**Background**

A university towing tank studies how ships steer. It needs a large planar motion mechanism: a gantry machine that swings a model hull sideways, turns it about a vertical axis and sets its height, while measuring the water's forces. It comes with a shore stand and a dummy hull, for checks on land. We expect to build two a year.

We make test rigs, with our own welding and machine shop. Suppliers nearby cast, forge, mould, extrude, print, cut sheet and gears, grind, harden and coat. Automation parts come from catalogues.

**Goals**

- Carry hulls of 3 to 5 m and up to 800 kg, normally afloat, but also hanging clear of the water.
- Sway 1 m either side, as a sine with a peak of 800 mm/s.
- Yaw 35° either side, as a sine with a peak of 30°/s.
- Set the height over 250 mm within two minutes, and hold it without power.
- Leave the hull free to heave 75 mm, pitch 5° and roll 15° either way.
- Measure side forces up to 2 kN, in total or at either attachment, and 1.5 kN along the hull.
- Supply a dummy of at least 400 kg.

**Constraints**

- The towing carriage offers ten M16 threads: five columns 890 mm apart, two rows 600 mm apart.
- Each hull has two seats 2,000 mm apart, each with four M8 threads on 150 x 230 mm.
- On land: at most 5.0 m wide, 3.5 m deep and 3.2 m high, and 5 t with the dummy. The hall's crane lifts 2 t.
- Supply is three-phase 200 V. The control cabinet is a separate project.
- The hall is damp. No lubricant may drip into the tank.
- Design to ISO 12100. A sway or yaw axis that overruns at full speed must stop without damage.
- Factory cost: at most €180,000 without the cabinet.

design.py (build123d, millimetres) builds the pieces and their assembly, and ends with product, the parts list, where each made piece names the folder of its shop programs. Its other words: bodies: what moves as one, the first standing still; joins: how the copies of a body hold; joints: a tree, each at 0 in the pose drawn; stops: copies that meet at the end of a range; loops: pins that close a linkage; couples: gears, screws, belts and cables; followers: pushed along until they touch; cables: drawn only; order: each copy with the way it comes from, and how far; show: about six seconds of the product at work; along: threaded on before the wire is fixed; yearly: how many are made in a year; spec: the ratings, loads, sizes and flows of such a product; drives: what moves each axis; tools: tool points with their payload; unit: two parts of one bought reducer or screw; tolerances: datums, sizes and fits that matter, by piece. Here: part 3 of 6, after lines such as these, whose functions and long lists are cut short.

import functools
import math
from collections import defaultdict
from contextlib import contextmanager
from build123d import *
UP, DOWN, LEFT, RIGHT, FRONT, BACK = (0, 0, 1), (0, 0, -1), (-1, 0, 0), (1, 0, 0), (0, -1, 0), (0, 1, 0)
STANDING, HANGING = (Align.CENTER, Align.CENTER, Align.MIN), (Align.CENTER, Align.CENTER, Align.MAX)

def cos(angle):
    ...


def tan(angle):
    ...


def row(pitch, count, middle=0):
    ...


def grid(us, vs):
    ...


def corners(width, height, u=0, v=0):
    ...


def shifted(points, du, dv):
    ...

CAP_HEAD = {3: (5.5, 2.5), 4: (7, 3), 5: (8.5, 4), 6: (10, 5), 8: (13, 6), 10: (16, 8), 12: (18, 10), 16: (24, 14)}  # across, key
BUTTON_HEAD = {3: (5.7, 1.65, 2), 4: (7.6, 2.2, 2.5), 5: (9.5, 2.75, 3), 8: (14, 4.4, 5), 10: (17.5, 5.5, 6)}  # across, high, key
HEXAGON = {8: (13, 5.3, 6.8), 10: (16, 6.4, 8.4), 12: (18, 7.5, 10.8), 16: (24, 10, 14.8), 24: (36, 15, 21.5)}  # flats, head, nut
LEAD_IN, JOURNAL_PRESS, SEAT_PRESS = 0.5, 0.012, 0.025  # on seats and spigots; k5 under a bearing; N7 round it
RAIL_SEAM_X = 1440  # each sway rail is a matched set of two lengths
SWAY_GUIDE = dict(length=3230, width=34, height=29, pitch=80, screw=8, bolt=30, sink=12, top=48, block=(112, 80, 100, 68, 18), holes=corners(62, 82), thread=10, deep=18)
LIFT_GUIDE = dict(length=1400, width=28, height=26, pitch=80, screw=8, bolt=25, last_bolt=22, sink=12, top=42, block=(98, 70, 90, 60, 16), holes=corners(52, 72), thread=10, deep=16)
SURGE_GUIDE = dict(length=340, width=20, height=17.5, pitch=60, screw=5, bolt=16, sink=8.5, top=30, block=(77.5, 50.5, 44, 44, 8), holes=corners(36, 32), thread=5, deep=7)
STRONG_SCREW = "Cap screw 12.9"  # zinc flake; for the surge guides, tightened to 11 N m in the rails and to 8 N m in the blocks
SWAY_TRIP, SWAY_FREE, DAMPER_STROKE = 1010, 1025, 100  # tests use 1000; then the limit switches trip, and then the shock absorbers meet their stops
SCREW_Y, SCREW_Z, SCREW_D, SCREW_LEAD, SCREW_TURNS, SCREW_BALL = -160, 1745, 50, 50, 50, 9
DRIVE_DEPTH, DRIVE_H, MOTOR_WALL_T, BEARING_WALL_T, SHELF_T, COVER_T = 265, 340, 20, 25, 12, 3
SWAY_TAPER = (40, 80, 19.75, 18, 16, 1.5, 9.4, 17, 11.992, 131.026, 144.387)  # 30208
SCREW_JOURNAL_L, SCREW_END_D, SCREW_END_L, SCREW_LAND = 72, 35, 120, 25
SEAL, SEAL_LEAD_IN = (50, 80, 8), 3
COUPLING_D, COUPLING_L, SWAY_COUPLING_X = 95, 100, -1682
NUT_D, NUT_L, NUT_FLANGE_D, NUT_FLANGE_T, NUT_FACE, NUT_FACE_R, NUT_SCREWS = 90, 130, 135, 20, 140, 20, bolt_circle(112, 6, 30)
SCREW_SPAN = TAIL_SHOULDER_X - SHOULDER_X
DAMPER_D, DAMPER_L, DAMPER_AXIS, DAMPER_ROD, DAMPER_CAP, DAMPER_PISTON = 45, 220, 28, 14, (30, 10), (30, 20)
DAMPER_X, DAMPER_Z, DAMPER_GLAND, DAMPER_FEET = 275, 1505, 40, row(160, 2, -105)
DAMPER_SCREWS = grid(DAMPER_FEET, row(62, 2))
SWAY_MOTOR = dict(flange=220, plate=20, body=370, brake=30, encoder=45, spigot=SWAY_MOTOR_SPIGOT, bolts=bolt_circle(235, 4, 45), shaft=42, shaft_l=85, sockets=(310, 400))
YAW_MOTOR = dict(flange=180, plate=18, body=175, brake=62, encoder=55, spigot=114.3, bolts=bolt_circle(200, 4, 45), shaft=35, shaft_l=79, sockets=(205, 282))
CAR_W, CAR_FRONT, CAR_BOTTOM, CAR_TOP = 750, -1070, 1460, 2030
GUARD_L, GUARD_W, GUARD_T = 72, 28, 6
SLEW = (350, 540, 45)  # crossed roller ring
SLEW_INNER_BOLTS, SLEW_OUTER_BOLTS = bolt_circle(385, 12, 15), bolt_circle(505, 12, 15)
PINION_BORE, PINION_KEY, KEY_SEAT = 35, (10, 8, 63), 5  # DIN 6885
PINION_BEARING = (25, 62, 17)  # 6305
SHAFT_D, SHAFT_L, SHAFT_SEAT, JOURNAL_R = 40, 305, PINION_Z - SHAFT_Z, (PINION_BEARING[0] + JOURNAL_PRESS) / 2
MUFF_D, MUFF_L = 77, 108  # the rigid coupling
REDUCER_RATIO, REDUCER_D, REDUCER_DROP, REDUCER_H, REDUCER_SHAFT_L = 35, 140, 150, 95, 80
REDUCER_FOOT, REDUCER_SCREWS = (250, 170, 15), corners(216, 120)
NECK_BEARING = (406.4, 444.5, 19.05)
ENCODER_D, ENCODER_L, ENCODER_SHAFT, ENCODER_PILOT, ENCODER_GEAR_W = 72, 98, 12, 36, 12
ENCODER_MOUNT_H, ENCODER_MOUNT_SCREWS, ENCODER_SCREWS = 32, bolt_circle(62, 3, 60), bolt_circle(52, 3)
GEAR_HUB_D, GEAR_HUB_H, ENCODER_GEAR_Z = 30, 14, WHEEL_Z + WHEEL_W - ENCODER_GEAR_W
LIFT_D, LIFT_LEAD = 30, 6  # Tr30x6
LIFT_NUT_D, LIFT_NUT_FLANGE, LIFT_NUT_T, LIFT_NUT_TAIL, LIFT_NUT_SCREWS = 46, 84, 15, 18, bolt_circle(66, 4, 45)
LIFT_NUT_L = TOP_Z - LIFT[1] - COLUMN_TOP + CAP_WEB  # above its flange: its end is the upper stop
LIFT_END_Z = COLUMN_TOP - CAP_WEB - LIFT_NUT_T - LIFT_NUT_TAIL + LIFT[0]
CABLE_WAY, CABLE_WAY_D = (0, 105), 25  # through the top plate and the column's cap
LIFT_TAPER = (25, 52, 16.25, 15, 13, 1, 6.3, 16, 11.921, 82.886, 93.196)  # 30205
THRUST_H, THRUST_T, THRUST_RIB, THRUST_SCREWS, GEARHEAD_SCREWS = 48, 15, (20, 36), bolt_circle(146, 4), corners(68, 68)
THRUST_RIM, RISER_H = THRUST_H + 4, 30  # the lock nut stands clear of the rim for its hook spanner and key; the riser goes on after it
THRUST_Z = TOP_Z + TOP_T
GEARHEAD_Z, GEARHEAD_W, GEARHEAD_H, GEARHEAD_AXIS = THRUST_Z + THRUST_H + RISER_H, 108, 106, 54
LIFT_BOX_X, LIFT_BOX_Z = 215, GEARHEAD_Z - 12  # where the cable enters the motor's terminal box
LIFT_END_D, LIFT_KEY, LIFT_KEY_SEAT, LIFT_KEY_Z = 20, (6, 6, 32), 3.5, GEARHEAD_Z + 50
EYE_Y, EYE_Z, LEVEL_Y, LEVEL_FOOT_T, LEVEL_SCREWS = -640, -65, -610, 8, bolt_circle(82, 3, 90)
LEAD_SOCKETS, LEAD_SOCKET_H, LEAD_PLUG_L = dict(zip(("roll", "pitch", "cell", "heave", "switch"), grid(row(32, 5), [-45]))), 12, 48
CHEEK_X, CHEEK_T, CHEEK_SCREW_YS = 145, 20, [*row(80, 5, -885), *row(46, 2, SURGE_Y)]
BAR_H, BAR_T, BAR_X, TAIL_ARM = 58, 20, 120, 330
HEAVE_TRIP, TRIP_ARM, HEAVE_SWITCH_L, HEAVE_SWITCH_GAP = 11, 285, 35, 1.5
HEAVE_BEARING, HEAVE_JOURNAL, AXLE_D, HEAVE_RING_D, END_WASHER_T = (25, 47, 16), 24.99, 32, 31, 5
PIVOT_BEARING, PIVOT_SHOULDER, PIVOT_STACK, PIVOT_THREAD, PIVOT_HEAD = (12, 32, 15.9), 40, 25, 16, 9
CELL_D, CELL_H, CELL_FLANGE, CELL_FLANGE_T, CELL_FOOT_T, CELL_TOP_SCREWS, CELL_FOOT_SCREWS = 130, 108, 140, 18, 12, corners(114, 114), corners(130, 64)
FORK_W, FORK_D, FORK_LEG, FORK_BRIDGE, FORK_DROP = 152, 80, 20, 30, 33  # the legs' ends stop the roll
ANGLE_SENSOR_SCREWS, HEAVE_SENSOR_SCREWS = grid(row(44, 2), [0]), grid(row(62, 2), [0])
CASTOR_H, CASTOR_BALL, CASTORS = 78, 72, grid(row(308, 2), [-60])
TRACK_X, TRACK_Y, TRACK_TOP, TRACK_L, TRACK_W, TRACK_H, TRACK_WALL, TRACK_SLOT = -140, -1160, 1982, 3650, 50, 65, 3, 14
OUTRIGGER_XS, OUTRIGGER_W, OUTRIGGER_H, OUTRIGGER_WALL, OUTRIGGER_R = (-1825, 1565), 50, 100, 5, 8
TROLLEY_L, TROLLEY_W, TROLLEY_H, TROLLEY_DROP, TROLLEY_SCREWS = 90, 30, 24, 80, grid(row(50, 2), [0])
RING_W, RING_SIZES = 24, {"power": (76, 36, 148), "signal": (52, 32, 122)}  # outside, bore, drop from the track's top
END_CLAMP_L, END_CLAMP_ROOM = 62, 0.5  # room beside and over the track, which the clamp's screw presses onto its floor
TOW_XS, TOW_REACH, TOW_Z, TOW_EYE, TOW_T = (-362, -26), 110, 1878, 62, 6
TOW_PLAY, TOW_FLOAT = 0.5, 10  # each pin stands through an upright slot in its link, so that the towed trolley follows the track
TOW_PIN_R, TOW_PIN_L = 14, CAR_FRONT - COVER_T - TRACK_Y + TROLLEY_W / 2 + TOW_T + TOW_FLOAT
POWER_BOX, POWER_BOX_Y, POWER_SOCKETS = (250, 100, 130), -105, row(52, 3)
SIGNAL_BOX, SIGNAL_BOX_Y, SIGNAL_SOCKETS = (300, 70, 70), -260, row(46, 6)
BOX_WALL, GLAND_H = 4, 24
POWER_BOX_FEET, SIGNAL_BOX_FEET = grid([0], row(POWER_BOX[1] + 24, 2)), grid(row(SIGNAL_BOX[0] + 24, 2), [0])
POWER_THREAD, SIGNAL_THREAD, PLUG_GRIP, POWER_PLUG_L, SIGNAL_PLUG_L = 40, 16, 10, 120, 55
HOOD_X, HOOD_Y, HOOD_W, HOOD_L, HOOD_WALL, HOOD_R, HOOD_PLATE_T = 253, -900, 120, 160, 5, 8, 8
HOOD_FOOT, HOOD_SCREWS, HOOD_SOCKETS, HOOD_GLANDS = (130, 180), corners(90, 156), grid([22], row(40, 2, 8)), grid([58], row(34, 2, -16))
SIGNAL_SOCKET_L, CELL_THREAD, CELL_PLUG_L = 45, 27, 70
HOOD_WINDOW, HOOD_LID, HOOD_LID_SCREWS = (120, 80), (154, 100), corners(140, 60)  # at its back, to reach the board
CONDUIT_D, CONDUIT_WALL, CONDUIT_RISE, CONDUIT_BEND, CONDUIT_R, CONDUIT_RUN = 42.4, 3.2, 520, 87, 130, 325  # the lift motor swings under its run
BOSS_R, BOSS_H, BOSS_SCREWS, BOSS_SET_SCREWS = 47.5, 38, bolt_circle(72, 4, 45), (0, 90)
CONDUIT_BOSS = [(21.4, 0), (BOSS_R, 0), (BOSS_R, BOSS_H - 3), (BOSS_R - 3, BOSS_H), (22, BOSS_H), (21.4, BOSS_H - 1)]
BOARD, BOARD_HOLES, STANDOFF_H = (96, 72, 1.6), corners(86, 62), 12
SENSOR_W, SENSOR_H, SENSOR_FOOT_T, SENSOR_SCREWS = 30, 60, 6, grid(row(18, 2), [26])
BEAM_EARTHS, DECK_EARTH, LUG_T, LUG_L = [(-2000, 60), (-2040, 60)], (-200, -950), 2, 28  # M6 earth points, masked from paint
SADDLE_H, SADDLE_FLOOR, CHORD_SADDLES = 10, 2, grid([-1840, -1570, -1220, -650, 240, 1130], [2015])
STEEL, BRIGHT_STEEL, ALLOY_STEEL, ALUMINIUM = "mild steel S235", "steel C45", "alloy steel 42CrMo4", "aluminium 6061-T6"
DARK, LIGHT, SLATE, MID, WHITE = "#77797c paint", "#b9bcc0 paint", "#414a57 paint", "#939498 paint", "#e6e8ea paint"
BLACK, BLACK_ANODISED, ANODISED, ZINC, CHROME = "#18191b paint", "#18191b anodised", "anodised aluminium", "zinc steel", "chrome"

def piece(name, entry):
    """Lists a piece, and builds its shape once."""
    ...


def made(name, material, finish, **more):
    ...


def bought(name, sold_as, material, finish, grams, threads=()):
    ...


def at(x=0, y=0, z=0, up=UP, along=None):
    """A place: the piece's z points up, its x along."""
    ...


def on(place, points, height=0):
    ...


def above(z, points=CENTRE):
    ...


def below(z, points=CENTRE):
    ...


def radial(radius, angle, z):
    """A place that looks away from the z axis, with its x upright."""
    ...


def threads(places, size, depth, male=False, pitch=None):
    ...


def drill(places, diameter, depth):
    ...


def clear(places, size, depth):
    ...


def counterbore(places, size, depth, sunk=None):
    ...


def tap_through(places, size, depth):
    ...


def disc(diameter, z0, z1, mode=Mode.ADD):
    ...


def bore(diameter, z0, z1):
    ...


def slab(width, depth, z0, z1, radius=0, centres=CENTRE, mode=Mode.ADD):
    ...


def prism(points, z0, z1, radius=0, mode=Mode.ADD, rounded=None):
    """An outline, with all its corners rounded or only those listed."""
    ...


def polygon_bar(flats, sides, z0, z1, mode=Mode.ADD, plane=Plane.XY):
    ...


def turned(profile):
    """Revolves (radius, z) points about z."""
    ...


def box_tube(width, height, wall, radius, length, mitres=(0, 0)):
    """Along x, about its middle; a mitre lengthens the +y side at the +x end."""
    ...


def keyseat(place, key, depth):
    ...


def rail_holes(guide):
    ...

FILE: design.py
@made("Tow link", STEEL, BLACK)
def make_tow_link():
    """About the tow pin."""
    half, tip, arm = TOW_EYE / 2, -TOW_REACH - TROLLEY_L / 2 + 8, TRACK_TOP - TROLLEY_DROP - TOW_Z
    with BuildPart() as link:
        prism([(half, -half), (half, arm + 10), (tip, arm + 10), (tip, arm - 10), (-half, arm - 10), (-half, -half)], 0, TOW_T, 3)
        with BuildSketch():
            SlotCenterToCenter(2 * TOW_FLOAT, 2 * TOW_PIN_R + TOW_PLAY, rotation=90)
        extrude(amount=TOW_T, mode=Mode.SUBTRACT)
        clear(above(TOW_T, shifted(TROLLEY_SCREWS, -TOW_REACH, arm)), 5, TOW_T)
    return link.part


@made("Junction hood", STEEL, WHITE)
def make_junction_hood():
    back = at(0, -HOOD_W / 2, 0, FRONT)
    with BuildPart() as hood:
        box_tube(HOOD_W, HOOD_W, HOOD_WALL, HOOD_R, HOOD_L)
        tap_through(above(HOOD_W / 2, HOOD_SOCKETS + HOOD_GLANDS), 20, HOOD_WALL)  # M20x1.5
        with BuildSketch(Plane(back)):
            RectangleRounded(*HOOD_WINDOW, 10)
        extrude(amount=-HOOD_WALL, mode=Mode.SUBTRACT)
        tap_through(on(back, HOOD_LID_SCREWS), 4, HOOD_WALL)
    return hood.part


@made("Hood lid", STEEL, WHITE)
def make_hood_lid():
    with BuildPart() as lid:
        slab(*HOOD_LID, 0, COVER_T, 5)
        clear(above(COVER_T, HOOD_LID_SCREWS), 4, COVER_T)
    return lid.part


@made("Hood foot", STEEL, WHITE)
def make_hood_foot():
    with BuildPart() as foot:
        slab(*HOOD_FOOT, 0, HOOD_PLATE_T, 5)
        slab(HOOD_W - 2 * HOOD_WALL, HOOD_W - 2 * HOOD_WALL, 0, HOOD_PLATE_T, 5, mode=Mode.SUBTRACT)
        clear(above(HOOD_PLATE_T, HOOD_SCREWS), 8, HOOD_PLATE_T)
    return foot.part


@made("Hood top", STEEL, WHITE)
def make_hood_top():
    with BuildPart() as top:
        slab(HOOD_W, HOOD_W, 0, HOOD_PLATE_T, HOOD_R)
        bore(CONDUIT_D - 2 * CONDUIT_WALL, 0, HOOD_PLATE_T)
        tap_through(above(HOOD_PLATE_T, BOSS_SCREWS), 6, HOOD_PLATE_T)
    return top.part


@made("Conduit boss", ALUMINIUM, ANODISED)
def make_conduit_boss():
    with BuildPart() as boss:
        turned(CONDUIT_BOSS)
        counterbore(above(BOSS_H, BOSS_SCREWS), 6, BOSS_H)
        tap_through([radial(BOSS_R, a, BOSS_H / 2) for a in BOSS_SET_SCREWS], 8, BOSS_R - CONDUIT_D / 2 + 2)
    return boss.part


def conduit_line():
    """Rises on z and leans over toward +x."""
    with BuildLine(Plane.XZ) as line:
        rise = Line((0, 0), (0, CONDUIT_RISE))
        bend = JernArc(rise @ 1, rise % 1, CONDUIT_R, -CONDUIT_BEND)
        Line(bend @ 1, bend @ 1 + (bend % 1) * CONDUIT_RUN)
    return line.wire()


@made("Conduit", STEEL, WHITE)
def make_conduit():
    path = conduit_line()
    with BuildPart() as conduit:
        with BuildSketch():
            Circle(CONDUIT_D / 2)
            Circle(CONDUIT_D / 2 - CONDUIT_WALL, mode=Mode.SUBTRACT)
        sweep(path=path)
    return conduit.part


@made("Sensor board", "FR4", "green")
def make_sensor_board():
    """Feeds the carriage's switches, encoders and angle sensors, and gathers their leads. The load cells' cables pass it by."""
    with BuildPart() as board:
        slab(BOARD[0], BOARD[1], 0, BOARD[2])
        drill(above(BOARD[2], BOARD_HOLES), 3.2, BOARD[2])
    return board.part


# ---------------------------------------------------------------- standard parts

FASTENERS = {"Cap screw": "ISO4762", STRONG_SCREW: "ISO4762", "Button screw": "ISO7380", "Hex bolt": "ISO4017", "Set screw": "ISO4026", "Stud": "ROD", "Nut": "ISO4032",
             "Washer": "ISO7089", "Dowel": "ISO2338"}
WASHERS = {8: (8.4, 16, 1.6), 12: (13, 24, 2.5), 16: (17, 30, 3), 24: (25, 44, 4)}


def shank(size, length):
    tip = min(0.6, 0.12 * size)
    turned([(0, 0), (size / 2, 0), (size / 2, tip - length), (size / 2 - tip, -length), (0, -length)])


def hexagon(flats, height):
    corner = flats / 2 / cos(30) + 0.01
    polygon_bar(flats, 6, 0, height)
    with BuildSketch(Plane.XZ) as bevels:
        Polygon((0, 0), (flats / 2 - 0.05, 0), (corner, 0.06 * flats), (corner, height - 0.06 * flats), (flats / 2 - 0.05, height), (0, height), align=None)
    revolve(bevels.sketch, Axis.Z, mode=Mode.INTERSECT)


@functools.cache
def make_cap_screw(size, length):
    head, key = CAP_HEAD[size]
    with BuildPart() as screw:
        turned([(0, 0), (head / 2, 0), (head / 2, 0.9 * size), (head / 2 - 0.09 * size, size), (0, size)])
        polygon_bar(key, 6, 0.45 * size, size, Mode.SUBTRACT)
        shank(size, length)
    return screw.part


@functools.cache
def make_button_screw(size, length):
    head, high, key = BUTTON_HEAD[size]
    with BuildPart() as screw:
        turned([(0, 0), (head / 2, 0), (head / 2, 0.15 * high), (0.45 * head, 0.4 * high), (0.33 * head, high), (0, high)])
        polygon_bar(key, 6, 0.4 * high, high, Mode.SUBTRACT)
        shank(size, length)
    return screw.part


@functools.cache
def make_hex_bolt(size, length):
    with BuildPart() as bolt:
        hexagon(*HEXAGON[size][:2])
        shank(size, length)
    return bolt.part


@functools.cache
def make_set_screw(size, length):
    with BuildPart() as screw:
        shank(size, length)
        polygon_bar(size / 2, 6, -0.6 * size, 0, Mode.SUBTRACT)
    return screw.part


@functools.cache
def make_stud(size, length):
    with BuildPart() as stud:
        shank(size, length)
    return stud.part


@functools.cache
def make_nut(size):
    flats, _, height = HEXAGON[size]
    with BuildPart() as nut:
        hexagon(flats, height)
        bore(size, 0, height)
    return nut.part


@functools.cache
def make_ring(inside, outside, width):
    with BuildPart() as ring:
        disc(outside, 0, width)
        bore(inside, 0, width)
    return ring.part


def make_washer(size):
    return make_ring(*WASHERS[size])


@functools.cache
def make_dowel(size, length):
    with BuildPart() as dowel:
        disc(size, 0, length)
        chamfer(dowel.edges().filter_by(GeomType.CIRCLE), size / 10)
    return dowel.part


def parallel_key(width, height, length):
    with BuildPart() as key:
        with BuildSketch():
            SlotOverall(length, width)
        extrude(amount=height)
        chamfer(key.edges().group_by(Axis.Z)[-1], width / 20)
    return key.part


@bought("Pinion key", "parallel key DIN6885 A 10 x 8 x 63, steel C45", BRIGHT_STEEL, "bright steel", 38)
def make_pinion_key():
    return parallel_key(*PINION_KEY)


@bought("Lift key", "parallel key DIN6885 A 6 x 6 x 32, steel C45", BRIGHT_STEEL, "bright steel", 9)
def make_lift_key():
    return parallel_key(*LIFT_KEY)


@bought("Pivot screw", "shoulder screw 12 x 40, M10, ISO 7379, class 12.9, zinc flake", ALLOY_STEEL, ZINC, 60, threads(above(-PIVOT_SHOULDER), 10, PIVOT_THREAD, True))
def make_pivot_screw():
    with BuildPart() as screw:
        shank(10, PIVOT_SHOULDER + PIVOT_THREAD)
        disc(PIVOT_BEARING[0] - 0.02, -PIVOT_SHOULDER, 0)
        disc(18, 0, PIVOT_HEAD)
        polygon_bar(6, 6, PIVOT_HEAD - 5, PIVOT_HEAD, Mode.SUBTRACT)
    return screw.part


@bought("Roll lock screw", "cone point set screw ISO 4027 M10 x 20, stainless, with locking patch", "stainless steel", "stainless steel", 8, threads(above(0), 10, 16, True))
def make_roll_lock_screw():
    with BuildPart() as screw:
        turned([(0, 0), (5, 0), (5, -16.25), (1.25, -20), (0, -20)])
        polygon_bar(5, 6, -6, 0, Mode.SUBTRACT)
    return screw.part


@bought("Weld nut", "hexagon weld nut with flange ISO 21670 M10", STEEL, "bright steel", 22, threads(below(0), 10, 13))
def make_weld_nut():
    with BuildPart() as nut:
        polygon_bar(16, 6, 0, 13)
        disc(26.5, 0, 3)
        bore(10, 0, 13)
    return nut.part


@bought("Eye bolt", "eye bolt DIN580 M10, 230 kg, steel C15E, zinc-plated", "steel", ZINC, 110, threads(above(0), 10, 17, True))
def make_eye_bolt():
    with BuildPart() as eye:
        shank(10, 17)
        disc(25, 0, 8)
        with Locations(at(0, 0, 22.5, FRONT)):
            Torus(17.5, 5, rotation=(0, 0, 90))
    return eye.part


def slotted_nut(size, outside, height):
    with BuildPart() as nut:
        turned([(size / 2, 0), (outside / 2 - 3, 0), (outside / 2, 2), (outside / 2, height), (size / 2, height)])
        with PolarLocations(outside / 2, 4):
            Box(5, 6, 2 * height, mode=Mode.SUBTRACT)
    return nut.part


@bought("Sway lock nut", "slotted bearing nut KMK8 with locking screw, M40x1.5", "steel", "blackened steel", 110, threads(below(0), 40, 13, pitch=1.5))
def make_sway_lock_nut():
    return slotted_nut(SWAY_TAPER[0], 58, 13)


@bought("Lift lock nut", "slotted bearing nut KMK5 with locking screw, M25x1.5", "steel", "blackened steel", 40, threads(below(0), 25, 11, pitch=1.5))
def make_lift_lock_nut():
    return slotted_nut(LIFT_TAPER[0], 38, 11)


@bought("Shaft seal", "radial shaft seal 50 x 80 x 8, NBR", "rubber NBR", "black rubber", 40)
def make_shaft_seal():
    inside, outside, width = SEAL  # drawn as fitted, without the oversize of its rim and the squeeze of its lip
    with BuildPart() as seal:
        turned([(inside / 2, 2), (inside / 2 + 3, 2), (inside / 2 + 3, width - 2), (outside / 2 - 2, width - 2), (outside / 2 - 2, 0), (outside / 2, 0), (outside / 2, width), (inside / 2 + 1, width)])
    return seal.part


# ---------------------------------------------------------------- bearings and guides

# Ball bearings: what is sold, bore, outside and width, the inner ring's outside, grams of each ring
BEARINGS = {
    "Pivot bearing": ("sealed double row ball bearing 3201-2RS, 12 x 32 x 15.9, stainless, static 5.6 kN", PIVOT_BEARING, 19, 20, 38),
    "Heave bearing": ("sealed double row ball bearing 3005-2RS, 25 x 47 x 16, rings coated against rust, static 11.1 kN", HEAVE_BEARING, 33, 45, 65),
    "Pinion bearing": ("sealed ball bearing 6305-2RS, 25 x 62 x 17", PINION_BEARING, 38, 70, 160),
    "Neck bearing": ("sealed thin section ball bearing 406.4 x 444.5 x 19.05, radial", NECK_BEARING, 425.4, 1550, 1650),
}
for bearing, (sold, _, _, *weights) in BEARINGS.items():
    for half, weight in zip(("inner", "outer"), weights):
        bought(f"{bearing} {half}", sold, "bearing steel", "ground steel", weight)


@functools.cache
def bearing_ring(name, outer):
    """The inner ring holds the envelope of the balls, which runs in the outer ring's groove."""
    _, (*faces, width), race, *_ = BEARINGS[name]
    face, land = faces[outer] / 2, race / 2 + 0.03 * outer
    with BuildPart() as ring:
        turned([(face, 0), (land, 0), (land, 0.25 * width), (land + 0.25 * width, 0.35 * width), (land + 0.25 * width, 0.65 * width), (land, 0.75 * width), (land, width), (face, width)])
    return ring.part


def make_bearing_inner(name):
    return bearing_ring(name, False)


def make_bearing_outer(name):
    return bearing_ring(name, True)


CUP_ANGLE = 13.856


def taper_cup(inside, outside, width, cone, cup, corner, roller, count, lean, apex, reach):
    with BuildPart() as ring:
        disc(outside, 0, cup)
        fillet(ring.edges().filter_by(GeomType.CIRCLE).sort_by(Axis.Z)[0], corner)
        Cone(0.04 + apex * tan(CUP_ANGLE), 0.04 + (cup + apex) * tan(CUP_ANGLE), cup, align=STANDING, mode=Mode.SUBTRACT)
    return ring.part


def taper_cone(inside, outside, width, cone, cup, corner, roller, count, lean, apex, reach):
    """With its rollers and their cage."""
    taper, length, low, high = CUP_ANGLE - lean, 0.68 * cone, width - 0.87 * cone, width - 0.19 * cone
    r_low, r_high = ((z + apex) * tan(lean - taper) + 0.05 for z in (low, high))
    cage, flare, rib = (inside + outside) / 4 + 0.2 * roller, 0.41 * cone * tan(lean), 0.12 * roller
    with BuildPart() as ring:
        with Locations((0, 0, (low + high) / 2)):
            Cone(cage - flare, cage + flare, 0.82 * cone)
            Cone(cage - flare - rib, cage + flare - rib, 0.82 * cone, mode=Mode.SUBTRACT)
        with Locations(*[Rot(0, 0, 360 * k / count) * Pos(0, 0, -apex) * Rot(0, lean, 0) * Pos(0, 0, reach) for k in range(count)]):
            Cone((reach - length / 2) * tan(taper), (reach + length / 2) * tan(taper), length)
        turned([(inside / 2, width - cone), (r_low + rib, width - cone), (r_low + rib, low), (r_low, low), (r_high, high), (r_high + 0.35 * roller, high),
                (r_high + 0.35 * roller, width), (inside / 2, width)])
        fillet(ring.edges().filter_by(GeomType.CIRCLE).group_by(Axis.Z)[-1].sort_by(SortBy.RADIUS)[0], corner)
    return ring.part


@bought("Sway bearing outer", "taper roller bearing 30208, 40 x 80 x 19.75", "bearing steel", "ground steel", 139)
def make_sway_bearing_outer():
    return taper_cup(*SWAY_TAPER)


@bought("Sway bearing inner", "taper roller bearing 30208, 40 x 80 x 19.75", "bearing steel", "ground steel", 281)
def make_sway_bearing_inner():
    return taper_cone(*SWAY_TAPER)


@bought("Lift bearing outer", "taper roller bearing 30205, 25 x 52 x 16.25", "bearing steel", "ground steel", 50)
def make_lift_bearing_outer():
    return taper_cup(*LIFT_TAPER)


@bought("Lift bearing inner", "taper roller bearing 30205, 25 x 52 x 16.25", "bearing steel", "ground steel", 104)
def make_lift_bearing_inner():
    return taper_cone(*LIFT_TAPER)


SLEW_SOLD, SLEW_RACE = "bolted crossed roller bearing 350 x 540 x 45, sealed, static 473 kN", 445


def slew_race(play):
    """The vee on which the rollers run."""
    radius, middle = SLEW_RACE / 2 + play, SLEW[2] / 2
    return [(radius, 0), (radius, middle - 12), (radius + 12, middle), (radius, middle + 12), (radius, SLEW[2])]


@bought("Slewing bearing outer", SLEW_SOLD, "bearing steel", "ground steel", 19400)
def make_slewing_bearing_outer():
    with BuildPart() as ring:
        turned([*slew_race(0.05), (SLEW[1] / 2, SLEW[2]), (SLEW[1] / 2, 1), (SLEW[1] / 2 - 1, 0)])
        counterbore(above(SLEW[2], SLEW_OUTER_BOLTS), 12, SLEW[2])
    return ring.part


@bought("Slewing bearing inner", SLEW_SOLD, "bearing steel", "ground steel", 16000)
def make_slewing_bearing_inner():
    with BuildPart() as ring:
        turned([*slew_race(0), (SLEW[0] / 2 + 1, SLEW[2]), (SLEW[0] / 2, SLEW[2] - 1), (SLEW[0] / 2, 1), (SLEW[0] / 2 + 1, 0)])
        clear(above(SLEW[2], SLEW_INNER_BOLTS), 12, SLEW[2])
    return ring.part


def rail_bar(guide, length, play, mode):
    half, waist, high = guide["width"] / 2 + play, 0.365 * guide["width"] + play, guide["height"]
    side = [(half, -play), (half, 0.45 * high), (waist, 0.58 * high), (waist, 0.68 * high), (half, 0.8 * high), (half, 0.95 * high + play), (half - 0.05 * high, high + play)]
    with BuildSketch(Plane.YZ) as section:
        Polygon(*side, *[(-u, v) for u, v in reversed(side)], align=None)
    extrude(section.sketch, length / 2, both=True, mode=mode)


def guide_rail(guide):
    with BuildPart() as rail:
        rail_bar(guide, guide["length"], 0, Mode.ADD)
        counterbore(above(guide["height"], grid(rail_holes(guide), [0])), guide["screw"], guide["height"], guide["sink"])
    return rail.part


def guide_block(guide):
    """In the place that it has on a rail whose underside is z = 0."""
    (length, steel, wide, body, flange), top = guide["block"], guide["top"]
    with BuildPart() as block:
        slab(steel, body, 0.155 * top, top)
        slab(steel, wide, top - flange, top)
        slab(length, body - 2, 0.155 * top, top - 2)
        rail_bar(guide, length, 0.05, Mode.SUBTRACT)
        drill(above(top, guide["holes"]), guide["thread"], guide["deep"])
    return block.part


def block_threads(guide):
    return threads(above(guide["top"], guide["holes"]), guide["thread"], guide["deep"])


@bought("Sway rail", "profile rail and carriage 35, flanged, 3230 long, 49.5 kN", "bearing steel", "ground steel", 20400)
def make_sway_rail():
    # Its two butted lengths are drawn as one with their seam
    with BuildPart() as rail:
        add(guide_rail(SWAY_GUIDE))
        slab(1, SWAY_GUIDE["width"], SWAY_GUIDE["height"] - 1, SWAY_GUIDE["height"], centres=[(RAIL_SEAM_X, 0)], mode=Mode.SUBTRACT)
    return rail.part


@bought("Sway block", "profile rail and carriage 35, flanged, 3230 long, 49.5 kN", "bearing steel", "ground steel", 1560, block_threads(SWAY_GUIDE))
def make_sway_block():
    return guide_block(SWAY_GUIDE)


@bought("Lift rail", "profile rail and carriage 30, flanged, 1400 long, 38.7 kN", "bearing steel", "ground steel", 6260)
def make_lift_rail():
    return guide_rail(LIFT_GUIDE)


@bought("Lift block", "profile rail and carriage 30, flanged, 1400 long, 38.7 kN", "bearing steel", "blackened steel", 1090, block_threads(LIFT_GUIDE))
def make_lift_block():
    return guide_block(LIFT_GUIDE)


@bought("Surge rail", "profile rail and carriage 20, standard, 340 long, 17.8 kN", "bearing steel", "ground steel", 750)
def make_surge_rail():
    return guide_rail(SURGE_GUIDE)


SURGE_NIPPLE = at(-SURGE_GUIDE["block"][0] / 2, 0, 23, LEFT)


@bought("Surge block", "profile rail and carriage 20, standard, 340 long, 17.8 kN", "bearing steel", "#2f6f9f plastic", 300, block_threads(SURGE_GUIDE) + threads([SURGE_NIPPLE], 6, 7))
def make_surge_block():
    with BuildPart() as block:
        add(guide_block(SURGE_GUIDE))
        drill([SURGE_NIPPLE], 6, 7)
    return block.part


@bought("Grease nipple", "grease nipple DIN 71412 A M6, zinc steel", "steel", ZINC, 3, threads(above(0), 6, 5.5, True))
def make_grease_nipple():
    with BuildPart() as nipple:
        shank(6, 5.5)
        polygon_bar(7, 6, 0, 3)
        turned([(0, 3), (3, 3), (2.45, 4.4), (2.45, 5.8), (3.25, 6.8), (3.25, 7.9), (1.6, 10.5), (0, 10.5)])
    return nipple.part


# ---------------------------------------------------------------- drives

BALL_SCREW = "ball screw and nut 50 x 50, two starts, ground, thread 2500 long, with finished ends, 57 kN"


def ball_track():
    # One lead, repeated; its two round grooves are drawn as twisted flats
    with BuildSketch() as section:
        Circle(SCREW_D / 2)
        Rectangle(SCREW_D * cos(180 * SCREW_BALL / SCREW_LEAD), SCREW_D + 1, mode=Mode.INTERSECT)
    lead = Solid.extrude_linear_with_rotation(section.face(), (0, 0, 0), (0, 0, SCREW_LEAD), 360)
    first, *flanks, last = lead.faces().sort_by(Axis.Z)
    steps = [Pos(0, 0, SCREW_LAND + k * SCREW_LEAD) for k in range(SCREW_TURNS)]
    return Solid(Shell([steps[0] * first, steps[-1] * last, *(step * flank for step in steps for flank in flanks)]))


@bought("Ball screw", BALL_SCREW, "bearing steel", "bright steel", 38500, threads(below(-SCREW_JOURNAL_L) + above(SCREW_SPAN + SCREW_JOURNAL_L), SWAY_TAPER[0], 20, True, 1.5))
def make_ball_screw():
    """From the shoulder of its driven end."""
    tip, track = SCREW_SPAN + SCREW_JOURNAL_L, ball_track()
    journal, end = (SWAY_TAPER[0] + JOURNAL_PRESS) / 2, SCREW_END_D / 2
    land, run_out = SCREW_D / 2 + 0.05, SCREW_LAND + SCREW_TURNS * SCREW_LEAD
    with BuildPart() as screw:
        add(track)
        turned([(0, -SCREW_END_L), (end - 1, -SCREW_END_L), (end, 1 - SCREW_END_L), (end, -SCREW_JOURNAL_L), (journal, -SCREW_JOURNAL_L), (journal, 0), (land - 1, 0), (land, SEAL_LEAD_IN),
                (land, SCREW_LAND), (0, SCREW_LAND)])
        turned([(0, run_out), (land, run_out), (land, SCREW_SPAN - SEAL_LEAD_IN), (land - 1, SCREW_SPAN), (journal, SCREW_SPAN), (journal, tip - 1), (journal - 1, tip), (0, tip)])
    return screw.part

@bought("Ball nut", BALL_SCREW, "bearing steel", "grey steel", 5600)
def make_ball_nut():
    with BuildPart() as nut:
        disc(NUT_FLANGE_D, 0, NUT_FLANGE_T)
        disc(NUT_D, NUT_FLANGE_T - NUT_L, 0)
        bore(SCREW_D + 0.3, -NUT_L, NUT_FLANGE_T)
        clear(above(NUT_FLANGE_T, NUT_SCREWS), 10, NUT_FLANGE_T)
    return nut.part


def servo_sockets(motor):
    """The mouths of the power socket and the encoder socket."""
    return [at(motor["flange"] / 2 + out, 0, z, RIGHT) for out, z in zip((35, 10), motor["sockets"])]


def servo_threads(motor):
    return [t for place, size in zip(servo_sockets(motor), (POWER_THREAD, SIGNAL_THREAD)) for t in threads([place], size, PLUG_GRIP + 2, True, 1)]


def servo_case(motor):
    """The flange's face is z = 0; the sockets look along +x."""
    side, body = motor["flange"], motor["plate"] + motor["body"]
    brake = body + motor["brake"]
    power, encoder = servo_sockets(motor)
    with BuildPart() as case:
        slab(side - 4, side - 4, 0, body - 40, 30)
        slab(side / 3.6, side / 3.6, 0, body, 12, corners(side - 30, side - 30), Mode.SUBTRACT)
        polygon_bar(0.94 * side, 8, 0, body)
        slab(side, side, 0, motor["plate"], 10)
        disc(motor["spigot"] - 0.04, -4, 0)
        turned([(0, body), (0.46 * side, body), (0.46 * side, brake - 8), (0.46 * side - 8, brake), (0.3 * side, brake), (0.3 * side, brake + motor["encoder"] - 8),
                (0.3 * side - 8, brake + motor["encoder"]), (0, brake + motor["encoder"])])
        with Locations(power * Pos(0, 0, -PLUG_GRIP - 5)):
            Box(62, 62, side / 2, align=HANGING)
        for place, size in ((power, POWER_THREAD), (encoder, SIGNAL_THREAD)):
            with Locations(place):
                Cylinder(size / 2, side / 2, align=HANGING)
        bore(motor["shaft"] + 0.1, -4, body)
        bore(side / 2 + 1, 39.9, body - 39.9)
        clear(above(motor["plate"], motor["bolts"]), 12, motor["plate"])
    return case.part


def servo_rotor(motor):
    body = motor["plate"] + motor["body"]
    with BuildPart() as rotor:
        disc(motor["shaft"], -motor["shaft_l"], body - 1)
        chamfer(rotor.edges().sort_by(Axis.Z)[0], 1)
        disc(motor["flange"] / 2, 40, body - 40)
    return rotor.part


SWAY_SERVO = "AC servo motor 200 V 5 kW, 32 N m (peak 90), 1500 rpm, flange 220, with 24 V brake, absolute encoder and thermal protector"
YAW_SERVO = "AC servo motor 200 V 1.8 kW, 11.5 N m (peak 28), 1500 rpm, flange 180, with 24 V brake, absolute encoder and thermal protector"


@bought("Sway motor", SWAY_SERVO, "steel", BLACK, 52000, servo_threads(SWAY_MOTOR))
def make_sway_motor():
    return servo_case(SWAY_MOTOR)


@bought("Sway rotor", SWAY_SERVO, "steel", "bright steel", 15000)
def make_sway_rotor():
    return servo_rotor(SWAY_MOTOR)


@bought("Yaw motor", YAW_SERVO, "steel", BLACK, 17000, servo_threads(YAW_MOTOR))
def make_yaw_motor():
    with BuildPart() as case:
        add(servo_case(YAW_MOTOR))
        with Locations(*[at(YAW_MOTOR["flange"] / 2 + 13, 0, z, FRONT) for z in (65, 148)]):
            Torus(14, 4)  # lifting eyes
    return case.part


@bought("Yaw rotor", YAW_SERVO, "steel", "bright steel", 5000)
def make_yaw_rotor():
    return servo_rotor(YAW_MOTOR)


@bought("Sway coupling", "metal bellows shaft coupling with clamp hubs, bores 42 and 35, 200 N m", "aluminium", ANODISED, 1500)
def make_sway_coupling():
    half, hub, radius, lower, upper = COUPLING_L / 2, COUPLING_L / 2 - 32, COUPLING_D / 2, SWAY_MOTOR["shaft"] / 2, SCREW_END_D / 2
    folds = [(radius - 3 - 6 * (k % 2), z) for k, z in enumerate(row(hub / 4, 9))]
    with BuildPart() as coupling:
        turned([(lower, -half), (radius, -half), (radius, -hub), *folds, (radius, hub), (radius, half), (upper, half), (upper, hub), (radius - 11, hub), (radius - 11, -hub), (lower, -hub)])
        for z in (-half, hub + 4):
            slab(radius, 2, z, z + 28, centres=[(radius / 2, 0)], mode=Mode.SUBTRACT)
            drill([at(34, -radius, z + 14, FRONT)], 17, radius - 22)
    return coupling.part


@bought("Yaw coupling", "rigid clamp shaft coupling 40 x 77 x 108, four M8 screws, 1200 N m", "steel", "blackened steel", 2700)
def make_yaw_coupling():
    """Rigid, so that the reducer's output bearing carries the top of the pinion shaft."""
    with BuildPart() as coupling:
        disc(MUFF_D, -MUFF_L / 2, MUFF_L / 2)
        bore(SHAFT_D, -MUFF_L / 2, MUFF_L / 2)
        slab(MUFF_D / 2, 2, -MUFF_L / 2, MUFF_L / 2, centres=[(MUFF_D / 4, 0)], mode=Mode.SUBTRACT)
        drill([at(28, -MUFF_D / 2, z, FRONT) for z in row(26, 4)], 14, MUFF_D / 2 - 12)
    return coupling.part


REDUCER = "planetary reducer 35:1, size 140, 3 arc minutes, 550 N m, with a clamp hub for the motor shaft"


@bought("Reducer case", REDUCER, "steel", "#b5a878 paint", 13500, threads(above(REDUCER_H, YAW_MOTOR["bolts"]), 12, 20))
def make_reducer_case():
    """Its top takes a 180 servo flange: spigot 114.3, four M12 on a 200 circle."""
    width, depth, thick = REDUCER_FOOT
    with BuildPart() as case:
        disc(REDUCER_D, -REDUCER_DROP, REDUCER_H)
        chamfer(case.edges().sort_by(Axis.Z)[0], 10)
        slab(width, depth, 0, thick, 10)
        slab(YAW_MOTOR["flange"], YAW_MOTOR["flange"], REDUCER_H - 20, REDUCER_H, 10)
        bore(YAW_MOTOR["spigot"], REDUCER_H - 6, REDUCER_H)
        bore(60.1, -40, REDUCER_H)
        bore(100.1, -110.1, -19.9)
        bore(SHAFT_D + 0.1, -REDUCER_DROP, 0)
        clear(above(thick, REDUCER_SCREWS), 10, thick)
        tap_through(above(REDUCER_H, YAW_MOTOR["bolts"]), 12, 20)
    return case.part


@bought("Reducer input", REDUCER, "steel", "bright steel", 1500)
def make_reducer_input():
    with BuildPart() as sleeve:
        disc(60, -40, REDUCER_H - 15)
        disc(100, -40, -20)
        bore(YAW_MOTOR["shaft"], REDUCER_H - YAW_MOTOR["shaft_l"] - 2, REDUCER_H)
        slab(30, 2, REDUCER_H - 50, REDUCER_H, centres=[(15, 0)], mode=Mode.SUBTRACT)
    return sleeve.part


@bought("Reducer output", REDUCER, "steel", "bright steel", 4000)
def make_reducer_output():
    with BuildPart() as carrier:
        disc(SHAFT_D, -REDUCER_DROP - REDUCER_SHAFT_L, -50)
        chamfer(carrier.edges().sort_by(Axis.Z)[0], 1)
        disc(100, -110, -40.1)
    return carrier.part


YAW_ENCODER = "multi-turn absolute shaft encoder 24 V, SSI, 17 bit, 72 across, shaft 12"


@bought("Yaw encoder", YAW_ENCODER, "aluminium", ANODISED, 620, threads(above(0, ENCODER_SCREWS), 5, 11))
def make_yaw_encoder():
    with BuildPart() as case:
        disc(ENCODER_D, -ENCODER_L, 0)
        disc(ENCODER_D + 18, -ENCODER_L, 12 - ENCODER_L)
        disc(ENCODER_PILOT - 0.04, 0, 10)
        slab(70, 36, -78, -8, 5, [(62, -24)])  # terminal box
        bore(ENCODER_SHAFT + 0.1, -50, 10)
        bore(40.1, -45.1, -39.9)
        drill(above(0, ENCODER_SCREWS), 5, 11)
    return case.part


@bought("Encoder shaft", YAW_ENCODER, "stainless steel", "stainless steel", 170)
def make_encoder_shaft():
    with BuildPart() as shaft:
        disc(ENCODER_SHAFT, -49, ENCODER_GEAR_Z + ENCODER_GEAR_W + GEAR_HUB_H - CAR_BOTTOM + ENCODER_MOUNT_H)
        disc(40, -45, -40)
    return shaft.part


GEAR_MOTOR = "worm gear motor 200 V 0.4 kW with 24 V brake, absolute SSI encoder and thermal protector, 40:1, 65 N m, 37.5 rpm, hollow shaft 20"


@bought("Lift motor", GEAR_MOTOR, "aluminium", BLACK, 9500)
def make_lift_motor():
    axis = Plane.YZ.shift_origin((0, 0, GEARHEAD_AXIS))
    with BuildPart() as case:
        slab(GEARHEAD_W, GEARHEAD_W, 0, GEARHEAD_H, 22)
        chamfer(case.edges().group_by(Axis.Z)[-1], 4)
        with BuildSketch(axis.offset(62)):
            RectangleRounded(118, 118, 12)
        extrude(amount=60)
        with BuildSketch(axis.offset(30)):
            Circle(50)
        extrude(amount=265)
        polygon_bar(122, 8, 290, 340, plane=axis)  # cowl over fan, brake and encoder
        slab(60, 70, GEARHEAD_AXIS - 78, GEARHEAD_AXIS, 4, [(LIFT_BOX_X, 0)])  # terminal box
        bore(35.1, 0, GEARHEAD_H - 6)
        bore(70.1, 39.9, 68.1)
        counterbore(above(GEARHEAD_H, GEARHEAD_SCREWS), 8, GEARHEAD_H, 11)
    return case.part


@bought("Lift motor sleeve", GEAR_MOTOR, "steel", "bright steel", 1000)
def make_lift_motor_sleeve():
    reach = LIFT_END_D / 2 + 2.8
    with BuildPart() as sleeve:
        disc(35, 1, GEARHEAD_H - 7)
        disc(70, 40, 68)
        bore(LIFT_END_D + 0.02, 0, GEARHEAD_H)
        slab(reach, LIFT_KEY[0], 0, GEARHEAD_H, centres=[(reach / 2, 0)], mode=Mode.SUBTRACT)
    return sleeve.part


LEAD_SCREW = "trapezoidal lead screw Tr30x6 with finished ends and bronze flange nut"
LIFT_SHOULDER, LIFT_LOCK = THRUST_RIB[0] - LIFT_TAPER[2], THRUST_RIB[1] + LIFT_TAPER[2]


@bought("Lift screw", LEAD_SCREW, BRIGHT_STEEL, "bright steel", 2300,
        threads(above(LIFT_LOCK + 13), LIFT_TAPER[0], 16, True, 1.5) + threads(below(LIFT_END_Z - THRUST_Z), 12, 28))
def make_lift_screw():
    """From the top plate's upper face."""
    with BuildPart() as screw:
        disc(LIFT_END_D, 0, THRUST_H + RISER_H + 85)
        chamfer(screw.edges().sort_by(Axis.Z)[-1], 1)
        disc(LIFT_TAPER[0] + JOURNAL_PRESS, 0, LIFT_LOCK + 13)
        disc(LIFT_D, LIFT_END_Z - THRUST_Z, LIFT_SHOULDER)
        drill(below(LIFT_END_Z - THRUST_Z), 12, 28)
        keyseat(radial(LIFT_END_D / 2, 0, LIFT_KEY_Z - THRUST_Z), LIFT_KEY, LIFT_KEY_SEAT)
    return screw.part


@bought("Lift nut", LEAD_SCREW, "phosphor bronze", "bronze", 980)
def make_lift_nut():
    with BuildPart() as nut:
        disc(LIFT_NUT_D - 0.04, -LIFT_NUT_T - LIFT_NUT_TAIL, LIFT_NUT_L)
        disc(LIFT_NUT_FLANGE, -LIFT_NUT_T, 0)
        bore(LIFT_D + 0.1, -LIFT_NUT_T - LIFT_NUT_TAIL, LIFT_NUT_L)
        clear(above(0, LIFT_NUT_SCREWS), 8, LIFT_NUT_T)
    return nut.part


# ---------------------------------------------------------------- sensors and fittings

# The gimbal lies 155 under the cell's middle: the drives' rated 3 kN on one cell make 460 N m, and their peaks together 6.6 kN and 1020 N m
@bought("Load cell", "three-component strain gauge load cell, X 2 kN, Y 3 kN, K 600 N m, inner stops make it safe to 300%, 15 kN along its axis, 10 V with sense pair, IP67",
        "stainless steel", "stainless steel", 5000)
def make_load_cell():
    with BuildPart() as cell:
        disc(CELL_D, CELL_FOOT_T, CELL_H)
        chamfer(cell.edges().sort_by(Axis.Z)[0], 2)
        slab(FORK_W, FORK_D, 0, CELL_FOOT_T)
        slab(CELL_FLANGE, CELL_FLANGE, CELL_H - CELL_FLANGE_T, CELL_H, 4)
        clear(above(CELL_H, CELL_TOP_SCREWS), 8, CELL_FLANGE_T)
        clear(below(0, CELL_FOOT_SCREWS), 8, CELL_FOOT_T)
        drill(above(CELL_H, CELL_FOOT_SCREWS), 7.5, CELL_FLANGE_T)  # the key for the foot's screws passes here
        with Locations(at(0, 0, CELL_H / 2, BACK)):
            Cylinder(9, CELL_D / 2 + 20, align=STANDING)
    return cell.part


def hall_sensor(screws, room, screw_top):
    """A cap over the magnet on a pivot's screw."""
    with BuildPart() as sensor:
        with BuildSketch():
            SlotOverall(math.dist(*screws) + 12, 22)
        extrude(amount=4)
        disc(room + 10, 0, screw_top + 10)
        bore(room, 0, screw_top + 5)
        clear(above(4, screws), 4, 4)
    return sensor.part


@bought("Angle sensor", "contactless Hall angle sensor 24 V, 0 to 10 V, IP67, screened lead", "PBT-GF30", "#9a9da0 plastic", 30)
def make_angle_sensor():
    return hall_sensor(ANGLE_SENSOR_SCREWS, 22, PIVOT_HEAD)


@bought("Heave sensor", "contactless Hall angle sensor 24 V, 0 to 10 V over 30 degrees, IP67, screened lead", "PBT-GF30", "#9a9da0 plastic", 45)
def make_heave_sensor():
    return hall_sensor(HEAVE_SENSOR_SCREWS, HEAVE_RING_D + 4, END_WASHER_T + 8)


@bought("Heave switch", "inductive proximity sensor M12x1, 35 long, 24 V, PNP, normally closed, 4 mm range on all metals, with lock nut", "brass", "nickel", 25,
        threads(below(0), 12, HEAVE_SWITCH_L, True, 1))
def make_heave_switch():
    """From its sensing face."""
    nut = CHEEK_X + CHEEK_T - BAR_X - BAR_T - HEAVE_SWITCH_GAP
    with BuildPart() as switch:
        disc(12, 0, HEAVE_SWITCH_L)
        polygon_bar(17, 6, nut, nut + 4)
    return switch.part


@piece("Sensor magnet", {"bought": "MAGNET 12x3"})
def make_sensor_magnet():
    """Magnetised across its diameter."""
    with BuildPart() as magnet:
        disc(12, 0, 3)
    return magnet.part


@bought("Proximity switch", "inductive proximity sensor 24 V, PNP, normally closed, 8 mm range, with a head that turns", "PBT-GF30", "black plastic", 110)
def make_proximity_switch():
    with BuildPart() as switch:
        slab(SENSOR_W, SENSOR_W, 0, SENSOR_H, 4)
        chamfer(switch.edges().group_by(Axis.Z)[-1], 2)
        slab(SENSOR_W, 40, 0, SENSOR_FOOT_T, 4, [(0, 13)])
        clear(above(SENSOR_FOOT_T, SENSOR_SCREWS), 5, SENSOR_FOOT_T)
    return switch.part


DAMPER = "hydraulic shock absorber M45 with two feet, stroke 100, 1500 J, self-compensating, with return spring"
DAMPER_NOSE = at(0, 0, DAMPER_AXIS, RIGHT)


@bought("Shock absorber", DAMPER, "steel", "blackened steel", 2900)
def make_shock_absorber():
    """Stands on z = 0; its rod leaves at x = 0."""
    with BuildPart() as case:
        with Locations(DAMPER_NOSE):
            Cylinder(DAMPER_D / 2, DAMPER_L, align=HANGING)
        slab(25, 80, 0, 2 * DAMPER_AXIS, centres=grid(DAMPER_FEET, [0]))
        counterbore(above(2 * DAMPER_AXIS, DAMPER_SCREWS), 8, 2 * DAMPER_AXIS)
        drill([DAMPER_NOSE], DAMPER_ROD + 0.1, DAMPER_GLAND)
        drill([DAMPER_NOSE * Pos(0, 0, -DAMPER_GLAND)], DAMPER_PISTON[0] + 0.1, DAMPER_PISTON[1] + DAMPER_STROKE)
    return case.part


@bought("Absorber rod", DAMPER, "steel", CHROME, 330)
def make_absorber_rod():
    with BuildPart() as rod:
        for (diameter, length), end in ((DAMPER_CAP, DAMPER_STROKE + DAMPER_CAP[1]), ((DAMPER_ROD, DAMPER_STROKE + DAMPER_GLAND), DAMPER_STROKE), (DAMPER_PISTON, -DAMPER_GLAND)):
            with Locations(DAMPER_NOSE * Pos(0, 0, end)):
                Cylinder(diameter / 2, length, align=HANGING)
    return rod.part


@bought("Spirit level", "circular spirit level 65 on a flange of 96, 2 minutes of arc", "aluminium", ANODISED, 260)
def make_spirit_level():
    with BuildPart() as level:
        turned([(0, 0), (48, 0), (48, LEVEL_FOOT_T), (32.5, LEVEL_FOOT_T), (32.5, 26), (30.5, 28), (27, 28), (27, 26), (0, 26)])
        clear(above(LEVEL_FOOT_T, LEVEL_SCREWS), 5, LEVEL_FOOT_T)
    return level.part


@bought("Corner guard", "self-adhesive corner guard, three legs of 72", "rubber NBR", "#e8c51c rubber", 45)
def make_corner_guard():
    """Caps the corner of what lies in +x, +y, +z."""
    with BuildPart() as guard:
        with Locations((-GUARD_T,) * 3):
            for leg in range(3):
                Box(*(GUARD_L if k == leg else GUARD_W for k in range(3)), align=Align.MIN)
        Box(GUARD_L, GUARD_L, GUARD_L, align=Align.MIN, mode=Mode.SUBTRACT)
    return guard.part


CASTOR = "ball castor 72 with M12 stem, 150 kg"


@bought("Castor hood", CASTOR, "steel", BLACK, 330, threads(below(CASTOR_H), 12, 13, True))
def make_castor_hood():
    with BuildPart() as hood:
        with Locations((0, 0, CASTOR_BALL / 2)):
            Sphere(CASTOR_BALL / 2 + 3)
        disc(40, CASTOR_BALL - 10, CASTOR_H)
        disc(12, CASTOR_H, CASTOR_H + 13)
        with Locations((0, 0, CASTOR_BALL / 2)):
            Sphere(CASTOR_BALL / 2 + 0.1, mode=Mode.SUBTRACT)
        split(bisect_by=Plane.XY.offset(CASTOR_BALL / 3))
    return hood.part


@bought("Castor ball", CASTOR, "PA6", "black plastic", 220)
def make_castor_ball():
    with BuildPart() as ball:
        with Locations((0, 0, CASTOR_BALL / 2)):
            Sphere(CASTOR_BALL / 2)
    return ball.part


@bought("Festoon track", "festoon C track 50 x 65, aluminium, cut to 3650", "aluminium 6063-T6", "#dfe1e4 paint", 6000)
def make_festoon_track():
    with BuildPart() as track:
        with BuildSketch(Plane.YZ):
            with Locations((0, -TRACK_H / 2)):
                RectangleRounded(TRACK_W, TRACK_H, 5)
                RectangleRounded(TRACK_W - 2 * TRACK_WALL, TRACK_H - 2 * TRACK_WALL, 2, mode=Mode.SUBTRACT)
            with Locations((0, -TRACK_H)):
                Rectangle(TRACK_SLOT, 4 * TRACK_WALL, mode=Mode.SUBTRACT)
            with Locations(*grid(row(TRACK_W, 2), [12 - TRACK_H])):
                Rectangle(2, 5, mode=Mode.SUBTRACT)  # the groove above each lip
        extrude(amount=TRACK_L / 2, both=True)
        clear(above(0, [(x - TRACK_X, 0) for x in OUTRIGGER_XS]), 10, TRACK_WALL)
    return track.part


TROLLEY_FRONT, HANGER_DROP = at(0, -TROLLEY_W / 2, -TROLLEY_DROP, FRONT), TROLLEY_DROP + TROLLEY_H / 2
HANGER_THREAD = threads(below(-HANGER_DROP), 10, 16)


@bought("Trolley", "festoon cable trolley for C track 50 x 65, four ball bearing wheels, 20 kg", "steel", ZINC, 520, HANGER_THREAD + threads(on(TROLLEY_FRONT, TROLLEY_SCREWS), 5, 12))
def make_trolley():
    """Measured from the track's top."""
    wheel, across = 38, TRACK_W - 2 * TRACK_WALL - 4.2
    axle = TRACK_WALL - TRACK_H + wheel / 2 + 0.02
    with BuildPart() as trolley:
        slab(TROLLEY_L, TROLLEY_W, -HANGER_DROP, TROLLEY_H - HANGER_DROP, 2)
        slab(TROLLEY_L - 10, TRACK_SLOT - 0.6, -TROLLEY_DROP, axle + 8)
        slab(TROLLEY_L - 10, TROLLEY_W - 6, -TROLLEY_DROP, -TRACK_H - 0.3)
        with Locations(*[at(x, 0, axle, FRONT) for x in row(46, 2)]):
            Cylinder(wheel / 2, across)
        drill(below(-HANGER_DROP), 10, 16)
        drill(on(TROLLEY_FRONT, TROLLEY_SCREWS), 5, 12)
    return trolley.part


@bought("Trolley bumper", "self-adhesive rubber bumper 28 x 22 x 12", "rubber NBR", "#e8b81c rubber", 9)
def make_trolley_bumper():
    with BuildPart() as bumper:
        slab(28, 22, 0, 12, 3)
    return bumper.part


@bought("End clamp", "festoon end clamp for C track 50 x 65", "steel", ZINC, 650, HANGER_THREAD + threads(above(10), 8, 10 - END_CLAMP_ROOM))
def make_end_clamp():
    with BuildPart() as clamp:
        slab(END_CLAMP_L, TRACK_W + 6, -TRACK_H - 3, 3)
        slab(END_CLAMP_L, TROLLEY_W, -HANGER_DROP, -TRACK_H)
        disc(18, 0, 10)
        slab(END_CLAMP_L, TRACK_W + 2 * END_CLAMP_ROOM, -TRACK_H, END_CLAMP_ROOM, mode=Mode.SUBTRACT)
        drill(above(10), 8, 10)
        drill(below(-HANGER_DROP), 10, 16)
    return clamp.part


def ring_stem(side):
    return threads(below(RING_SIZES[side][2] - HANGER_DROP), 10, 13, True)


def cable_ring(outside, inside, drop):
    """The cables pass along x."""
    neck = drop - HANGER_DROP
    with BuildPart() as ring:
        with Locations(at(up=RIGHT)):
            Cylinder(outside / 2, RING_W)
        disc(20, 0, neck)
        disc(10, neck, neck + 13)
        slab(RING_W - 4, 14, -52, 0, 3)
        drill([at(RING_W / 2, up=RIGHT)], inside, RING_W)
    return ring.part


@bought("Power ring", "swivelling festoon cable ring for bundles to 36, M10 stem", "PA6", "#37322c plastic", 130, ring_stem("power"))
def make_power_ring():
    return cable_ring(*RING_SIZES["power"])


@bought("Signal ring", "swivelling festoon cable ring for bundles to 32, M10 stem", "PA6", "#37322c plastic", 70, ring_stem("signal"))
def make_signal_ring():
    return cable_ring(*RING_SIZES["signal"])


POWER_BOX_PORTS = [at(x, -POWER_BOX[1] / 2, POWER_BOX[2] - 32, FRONT) for x in POWER_SOCKETS] + above(POWER_BOX[2], grid(POWER_SOCKETS, [0]))
POWER_BOX_OUTLETS = [at(-POWER_BOX[0] / 2, y, z, LEFT) for y, z in corners(44, 50, 0, 70)]
SIGNAL_BOX_PORTS = above(SIGNAL_BOX[2], grid(SIGNAL_SOCKETS, [0]))
SIGNAL_BOX_OUTLETS = [at(x, SIGNAL_BOX[1] / 2, SIGNAL_BOX[2] / 2, BACK) for x in row(36, 7)]  # away from the carriage


def enclosure(size, ports, feet):
    # Box, screwed lid, terminals and earth rail are drawn as one
    length, width, height = size
    with BuildPart() as box:
        slab(length, width, 0, height, 6)
        slab(length - 2 * BOX_WALL, width - 2 * BOX_WALL, BOX_WALL, height - BOX_WALL, 2, mode=Mode.SUBTRACT)
        slab(30, 30, 0, BOX_WALL, 4, feet)
        clear(above(BOX_WALL, feet), 5, BOX_WALL)
        drill(ports, 20, BOX_WALL)
    return box.part


@bought("Power box", "die-cast terminal box 250 x 100 x 130 with M20 entries and a partition, IP65", "aluminium", LIGHT, 1600, threads(POWER_BOX_PORTS + POWER_BOX_OUTLETS, 20, BOX_WALL, pitch=1.5))
def make_power_box():
    """The stop circuit's three sockets on its top open into a compartment of their own."""
    roof = POWER_BOX[2] - BOX_WALL
    with BuildPart() as box:
        add(enclosure(POWER_BOX, POWER_BOX_PORTS + POWER_BOX_OUTLETS, POWER_BOX_FEET))
        slab(154, 40, roof - 32, roof)
        slab(150, 36, roof - 30, roof, mode=Mode.SUBTRACT)
    return box.part


@bought("Signal box", "die-cast terminal box 300 x 70 x 70 with M20 entries, IP65", "aluminium", LIGHT, 950, threads(SIGNAL_BOX_PORTS + SIGNAL_BOX_OUTLETS, 20, BOX_WALL, pitch=1.5))
def make_signal_box():
    return enclosure(SIGNAL_BOX, SIGNAL_BOX_PORTS + SIGNAL_BOX_OUTLETS, SIGNAL_BOX_FEET)


ENTRY_THREAD = threads(above(0), 20, 7, True, 1.5)


def panel_socket(shell, length):
    with BuildPart() as socket:
        disc(20, -7, 0)
        polygon_bar(shell + 2, 6, 0, 6)
        disc(shell, 6, length)
        bore(shell - 5, length - 14, length)
        slab(3, 3, length - 14, length, centres=[(shell / 2 - 3, 0)])  # key
    return socket.part


@bought("Power socket", "keyed circular panel connector, shell 40, 4 + 2 poles, 250 V 80 A, M20 entry", "zinc", BLACK, 150, ENTRY_THREAD)
def make_power_socket():
    return panel_socket(40, 55)


@bought("Yaw socket", "keyed circular panel connector, shell 36, 6 poles, 250 V 25 A, M20 entry", "zinc", BLACK, 120, ENTRY_THREAD)
def make_yaw_socket():
    return panel_socket(36, 55)


@bought("Lift socket", "keyed circular panel connector, shell 32, 8 poles, 250 V 13 A, M20 entry", "zinc", BLACK, 100, ENTRY_THREAD)
def make_lift_socket():
    return panel_socket(32, 55)


@bought("Stop socket", "keyed circular panel connector, shell 24, 4 poles, 24 V, M20 entry", "zinc", BLACK, 70, ENTRY_THREAD)
def make_stop_socket():
    return panel_socket(24, 55)


@bought("Signal socket", "circular panel connector, shell 27, 19 poles, shielded, IP67, with six key positions to choose from, M20 entry", "brass", "nickel", 80, ENTRY_THREAD)
def make_signal_socket():
    return panel_socket(27, SIGNAL_SOCKET_L)


@bought("Cell socket", "keyed circular panel connector, shell 27, 12 gold-plated poles, shielded, IP67, M20 entry", "brass", "nickel", 80,
        ENTRY_THREAD + threads(above(SIGNAL_SOCKET_L), CELL_THREAD, PLUG_GRIP + 2, True, 1))
def make_cell_socket():
    return panel_socket(CELL_THREAD, SIGNAL_SOCKET_L)


for use, poles in (("Cell", 12), ("Sensor", 4)):
    bought(f"{use} lead socket", f"keyed sensor socket, {poles} poles, shielded, IP67, coupling M12x1, entry M16x1.5", "brass", "nickel", 18,
           threads(above(0), 16, 8, True, 1.5) + threads(above(LEAD_SOCKET_H), 12, 9, pitch=1))
    bought(f"{use} lead plug", f"keyed sensor plug, {poles} poles, shielded, IP67, coupling M12x1", "zinc", "nickel", 23, threads(above(0), 12, 8, True, 1))


@functools.cache
def make_lead_socket():
    with BuildPart() as socket:
        disc(16, -8, LEAD_SOCKET_H)
        polygon_bar(19, 6, 0, 4)
        drill(above(LEAD_SOCKET_H), 12, 9)
    return socket.part


@functools.cache
def make_lead_plug():
    with BuildPart() as plug:
        turned([(0, -8), (6, -8), (6, 0), (10, 0), (10, 12), (8.5, 13), (8.5, 34), (5, LEAD_PLUG_L), (0, LEAD_PLUG_L)])
    return plug.part


def cable_plug(thread, length):
    """Screwed onto a socket whose mouth is z = 0."""
    nut = thread / 2 + 5
    with BuildPart() as plug:
        turned([(0, 0), (thread / 2, 0), (thread / 2, -PLUG_GRIP), (nut, -PLUG_GRIP), (nut, 0.15 * length), (nut - 3, 0.17 * length), (nut - 3, 0.45 * length), (nut, 0.47 * length),
                (nut, 0.6 * length), (0.65 * nut, 0.64 * length), (0.5 * nut, length), (0, length)])
    return plug.part


@bought("Power plug", "keyed servo power and brake plug, 4 + 2 poles, 250 V 80 A", "zinc", BLACK, 210, threads(above(0), POWER_THREAD, PLUG_GRIP, pitch=1))
def make_power_plug():
    return cable_plug(POWER_THREAD, POWER_PLUG_L)


@bought("Encoder plug", "keyed servo encoder plug, 10 poles", "zinc", BLACK, 45, threads(above(0), SIGNAL_THREAD, PLUG_GRIP, pitch=1))
def make_encoder_plug():
    return cable_plug(SIGNAL_THREAD, SIGNAL_PLUG_L)


@bought("Cell plug", "keyed circular cable plug, shell 27, 12 gold-plated poles, shielded, IP67", "zinc", BLACK, 90, threads(above(0), CELL_THREAD, PLUG_GRIP, pitch=1))
def make_cell_plug():
    return cable_plug(CELL_THREAD, CELL_PLUG_L)


@bought("Cable gland", "brass cable gland M20 x 1.5 with screen clamp, cable 7 to 14 mm, IP68", "brass", "nickel", 38, ENTRY_THREAD)
def make_cable_gland():
    with BuildPart() as gland:
        disc(20, -7, GLAND_H)
        polygon_bar(24, 6, 0, 6)
        polygon_bar(24, 6, 10, GLAND_H - 3)
        bore(14.5, -7, GLAND_H)
    return gland.part


@bought("Tie saddle", "screw-on saddle for ties to 5 wide, 22 x 14, hole for M5", "PA6", "white plastic", 2)
def make_tie_saddle():
    """The cable lies along x."""
    with BuildPart() as saddle:
        slab(22, 14, 0, SADDLE_H, 2)
        slab(6, 14, SADDLE_H - 5, SADDLE_H - 2, mode=Mode.SUBTRACT)
        bore(10, SADDLE_FLOOR, SADDLE_H)
        clear(above(SADDLE_FLOOR), 5, SADDLE_FLOOR)
    return saddle.part


def cable_bush(hole):
    """Its ribs are drawn as they lie in the hole."""
    with BuildPart() as bush:
        disc(hole + 5, 0, 2)
        disc(hole - 1, -8, 0)
        for z in row(2, 3, -4):
            disc(hole, z - 0.5, z + 0.5)
        bore(hole - 4, -8, 2)
    return bush.part


@bought("Cable bush", "ribbed push-in cable bush for a 25 hole, bore 21", "PA6", "black plastic", 2)
def make_cable_bush():
    return cable_bush(CABLE_WAY_D)


@bought("Conduit bush", "ribbed push-in cable bush for a 36 bore, bore 32", "PA6", "white plastic", 3)
def make_conduit_bush():
    return cable_bush(CONDUIT_D - 2 * CONDUIT_WALL)


@bought("Earth lug", "crimp ring terminal M6 for 10 mm2, tinned copper", "copper", "tin", 6)
def make_earth_lug():
    """Its barrel looks along -y."""
    with BuildPart() as lug:
        slab(12, 22, 0, LUG_T, 4, [(0, -5)])
        with Locations(at(0, -LUG_L, 4.2, FRONT)):
            Cylinder(4, 14, align=HANGING)
        bore(6.4, 0, LUG_T)
    return lug.part
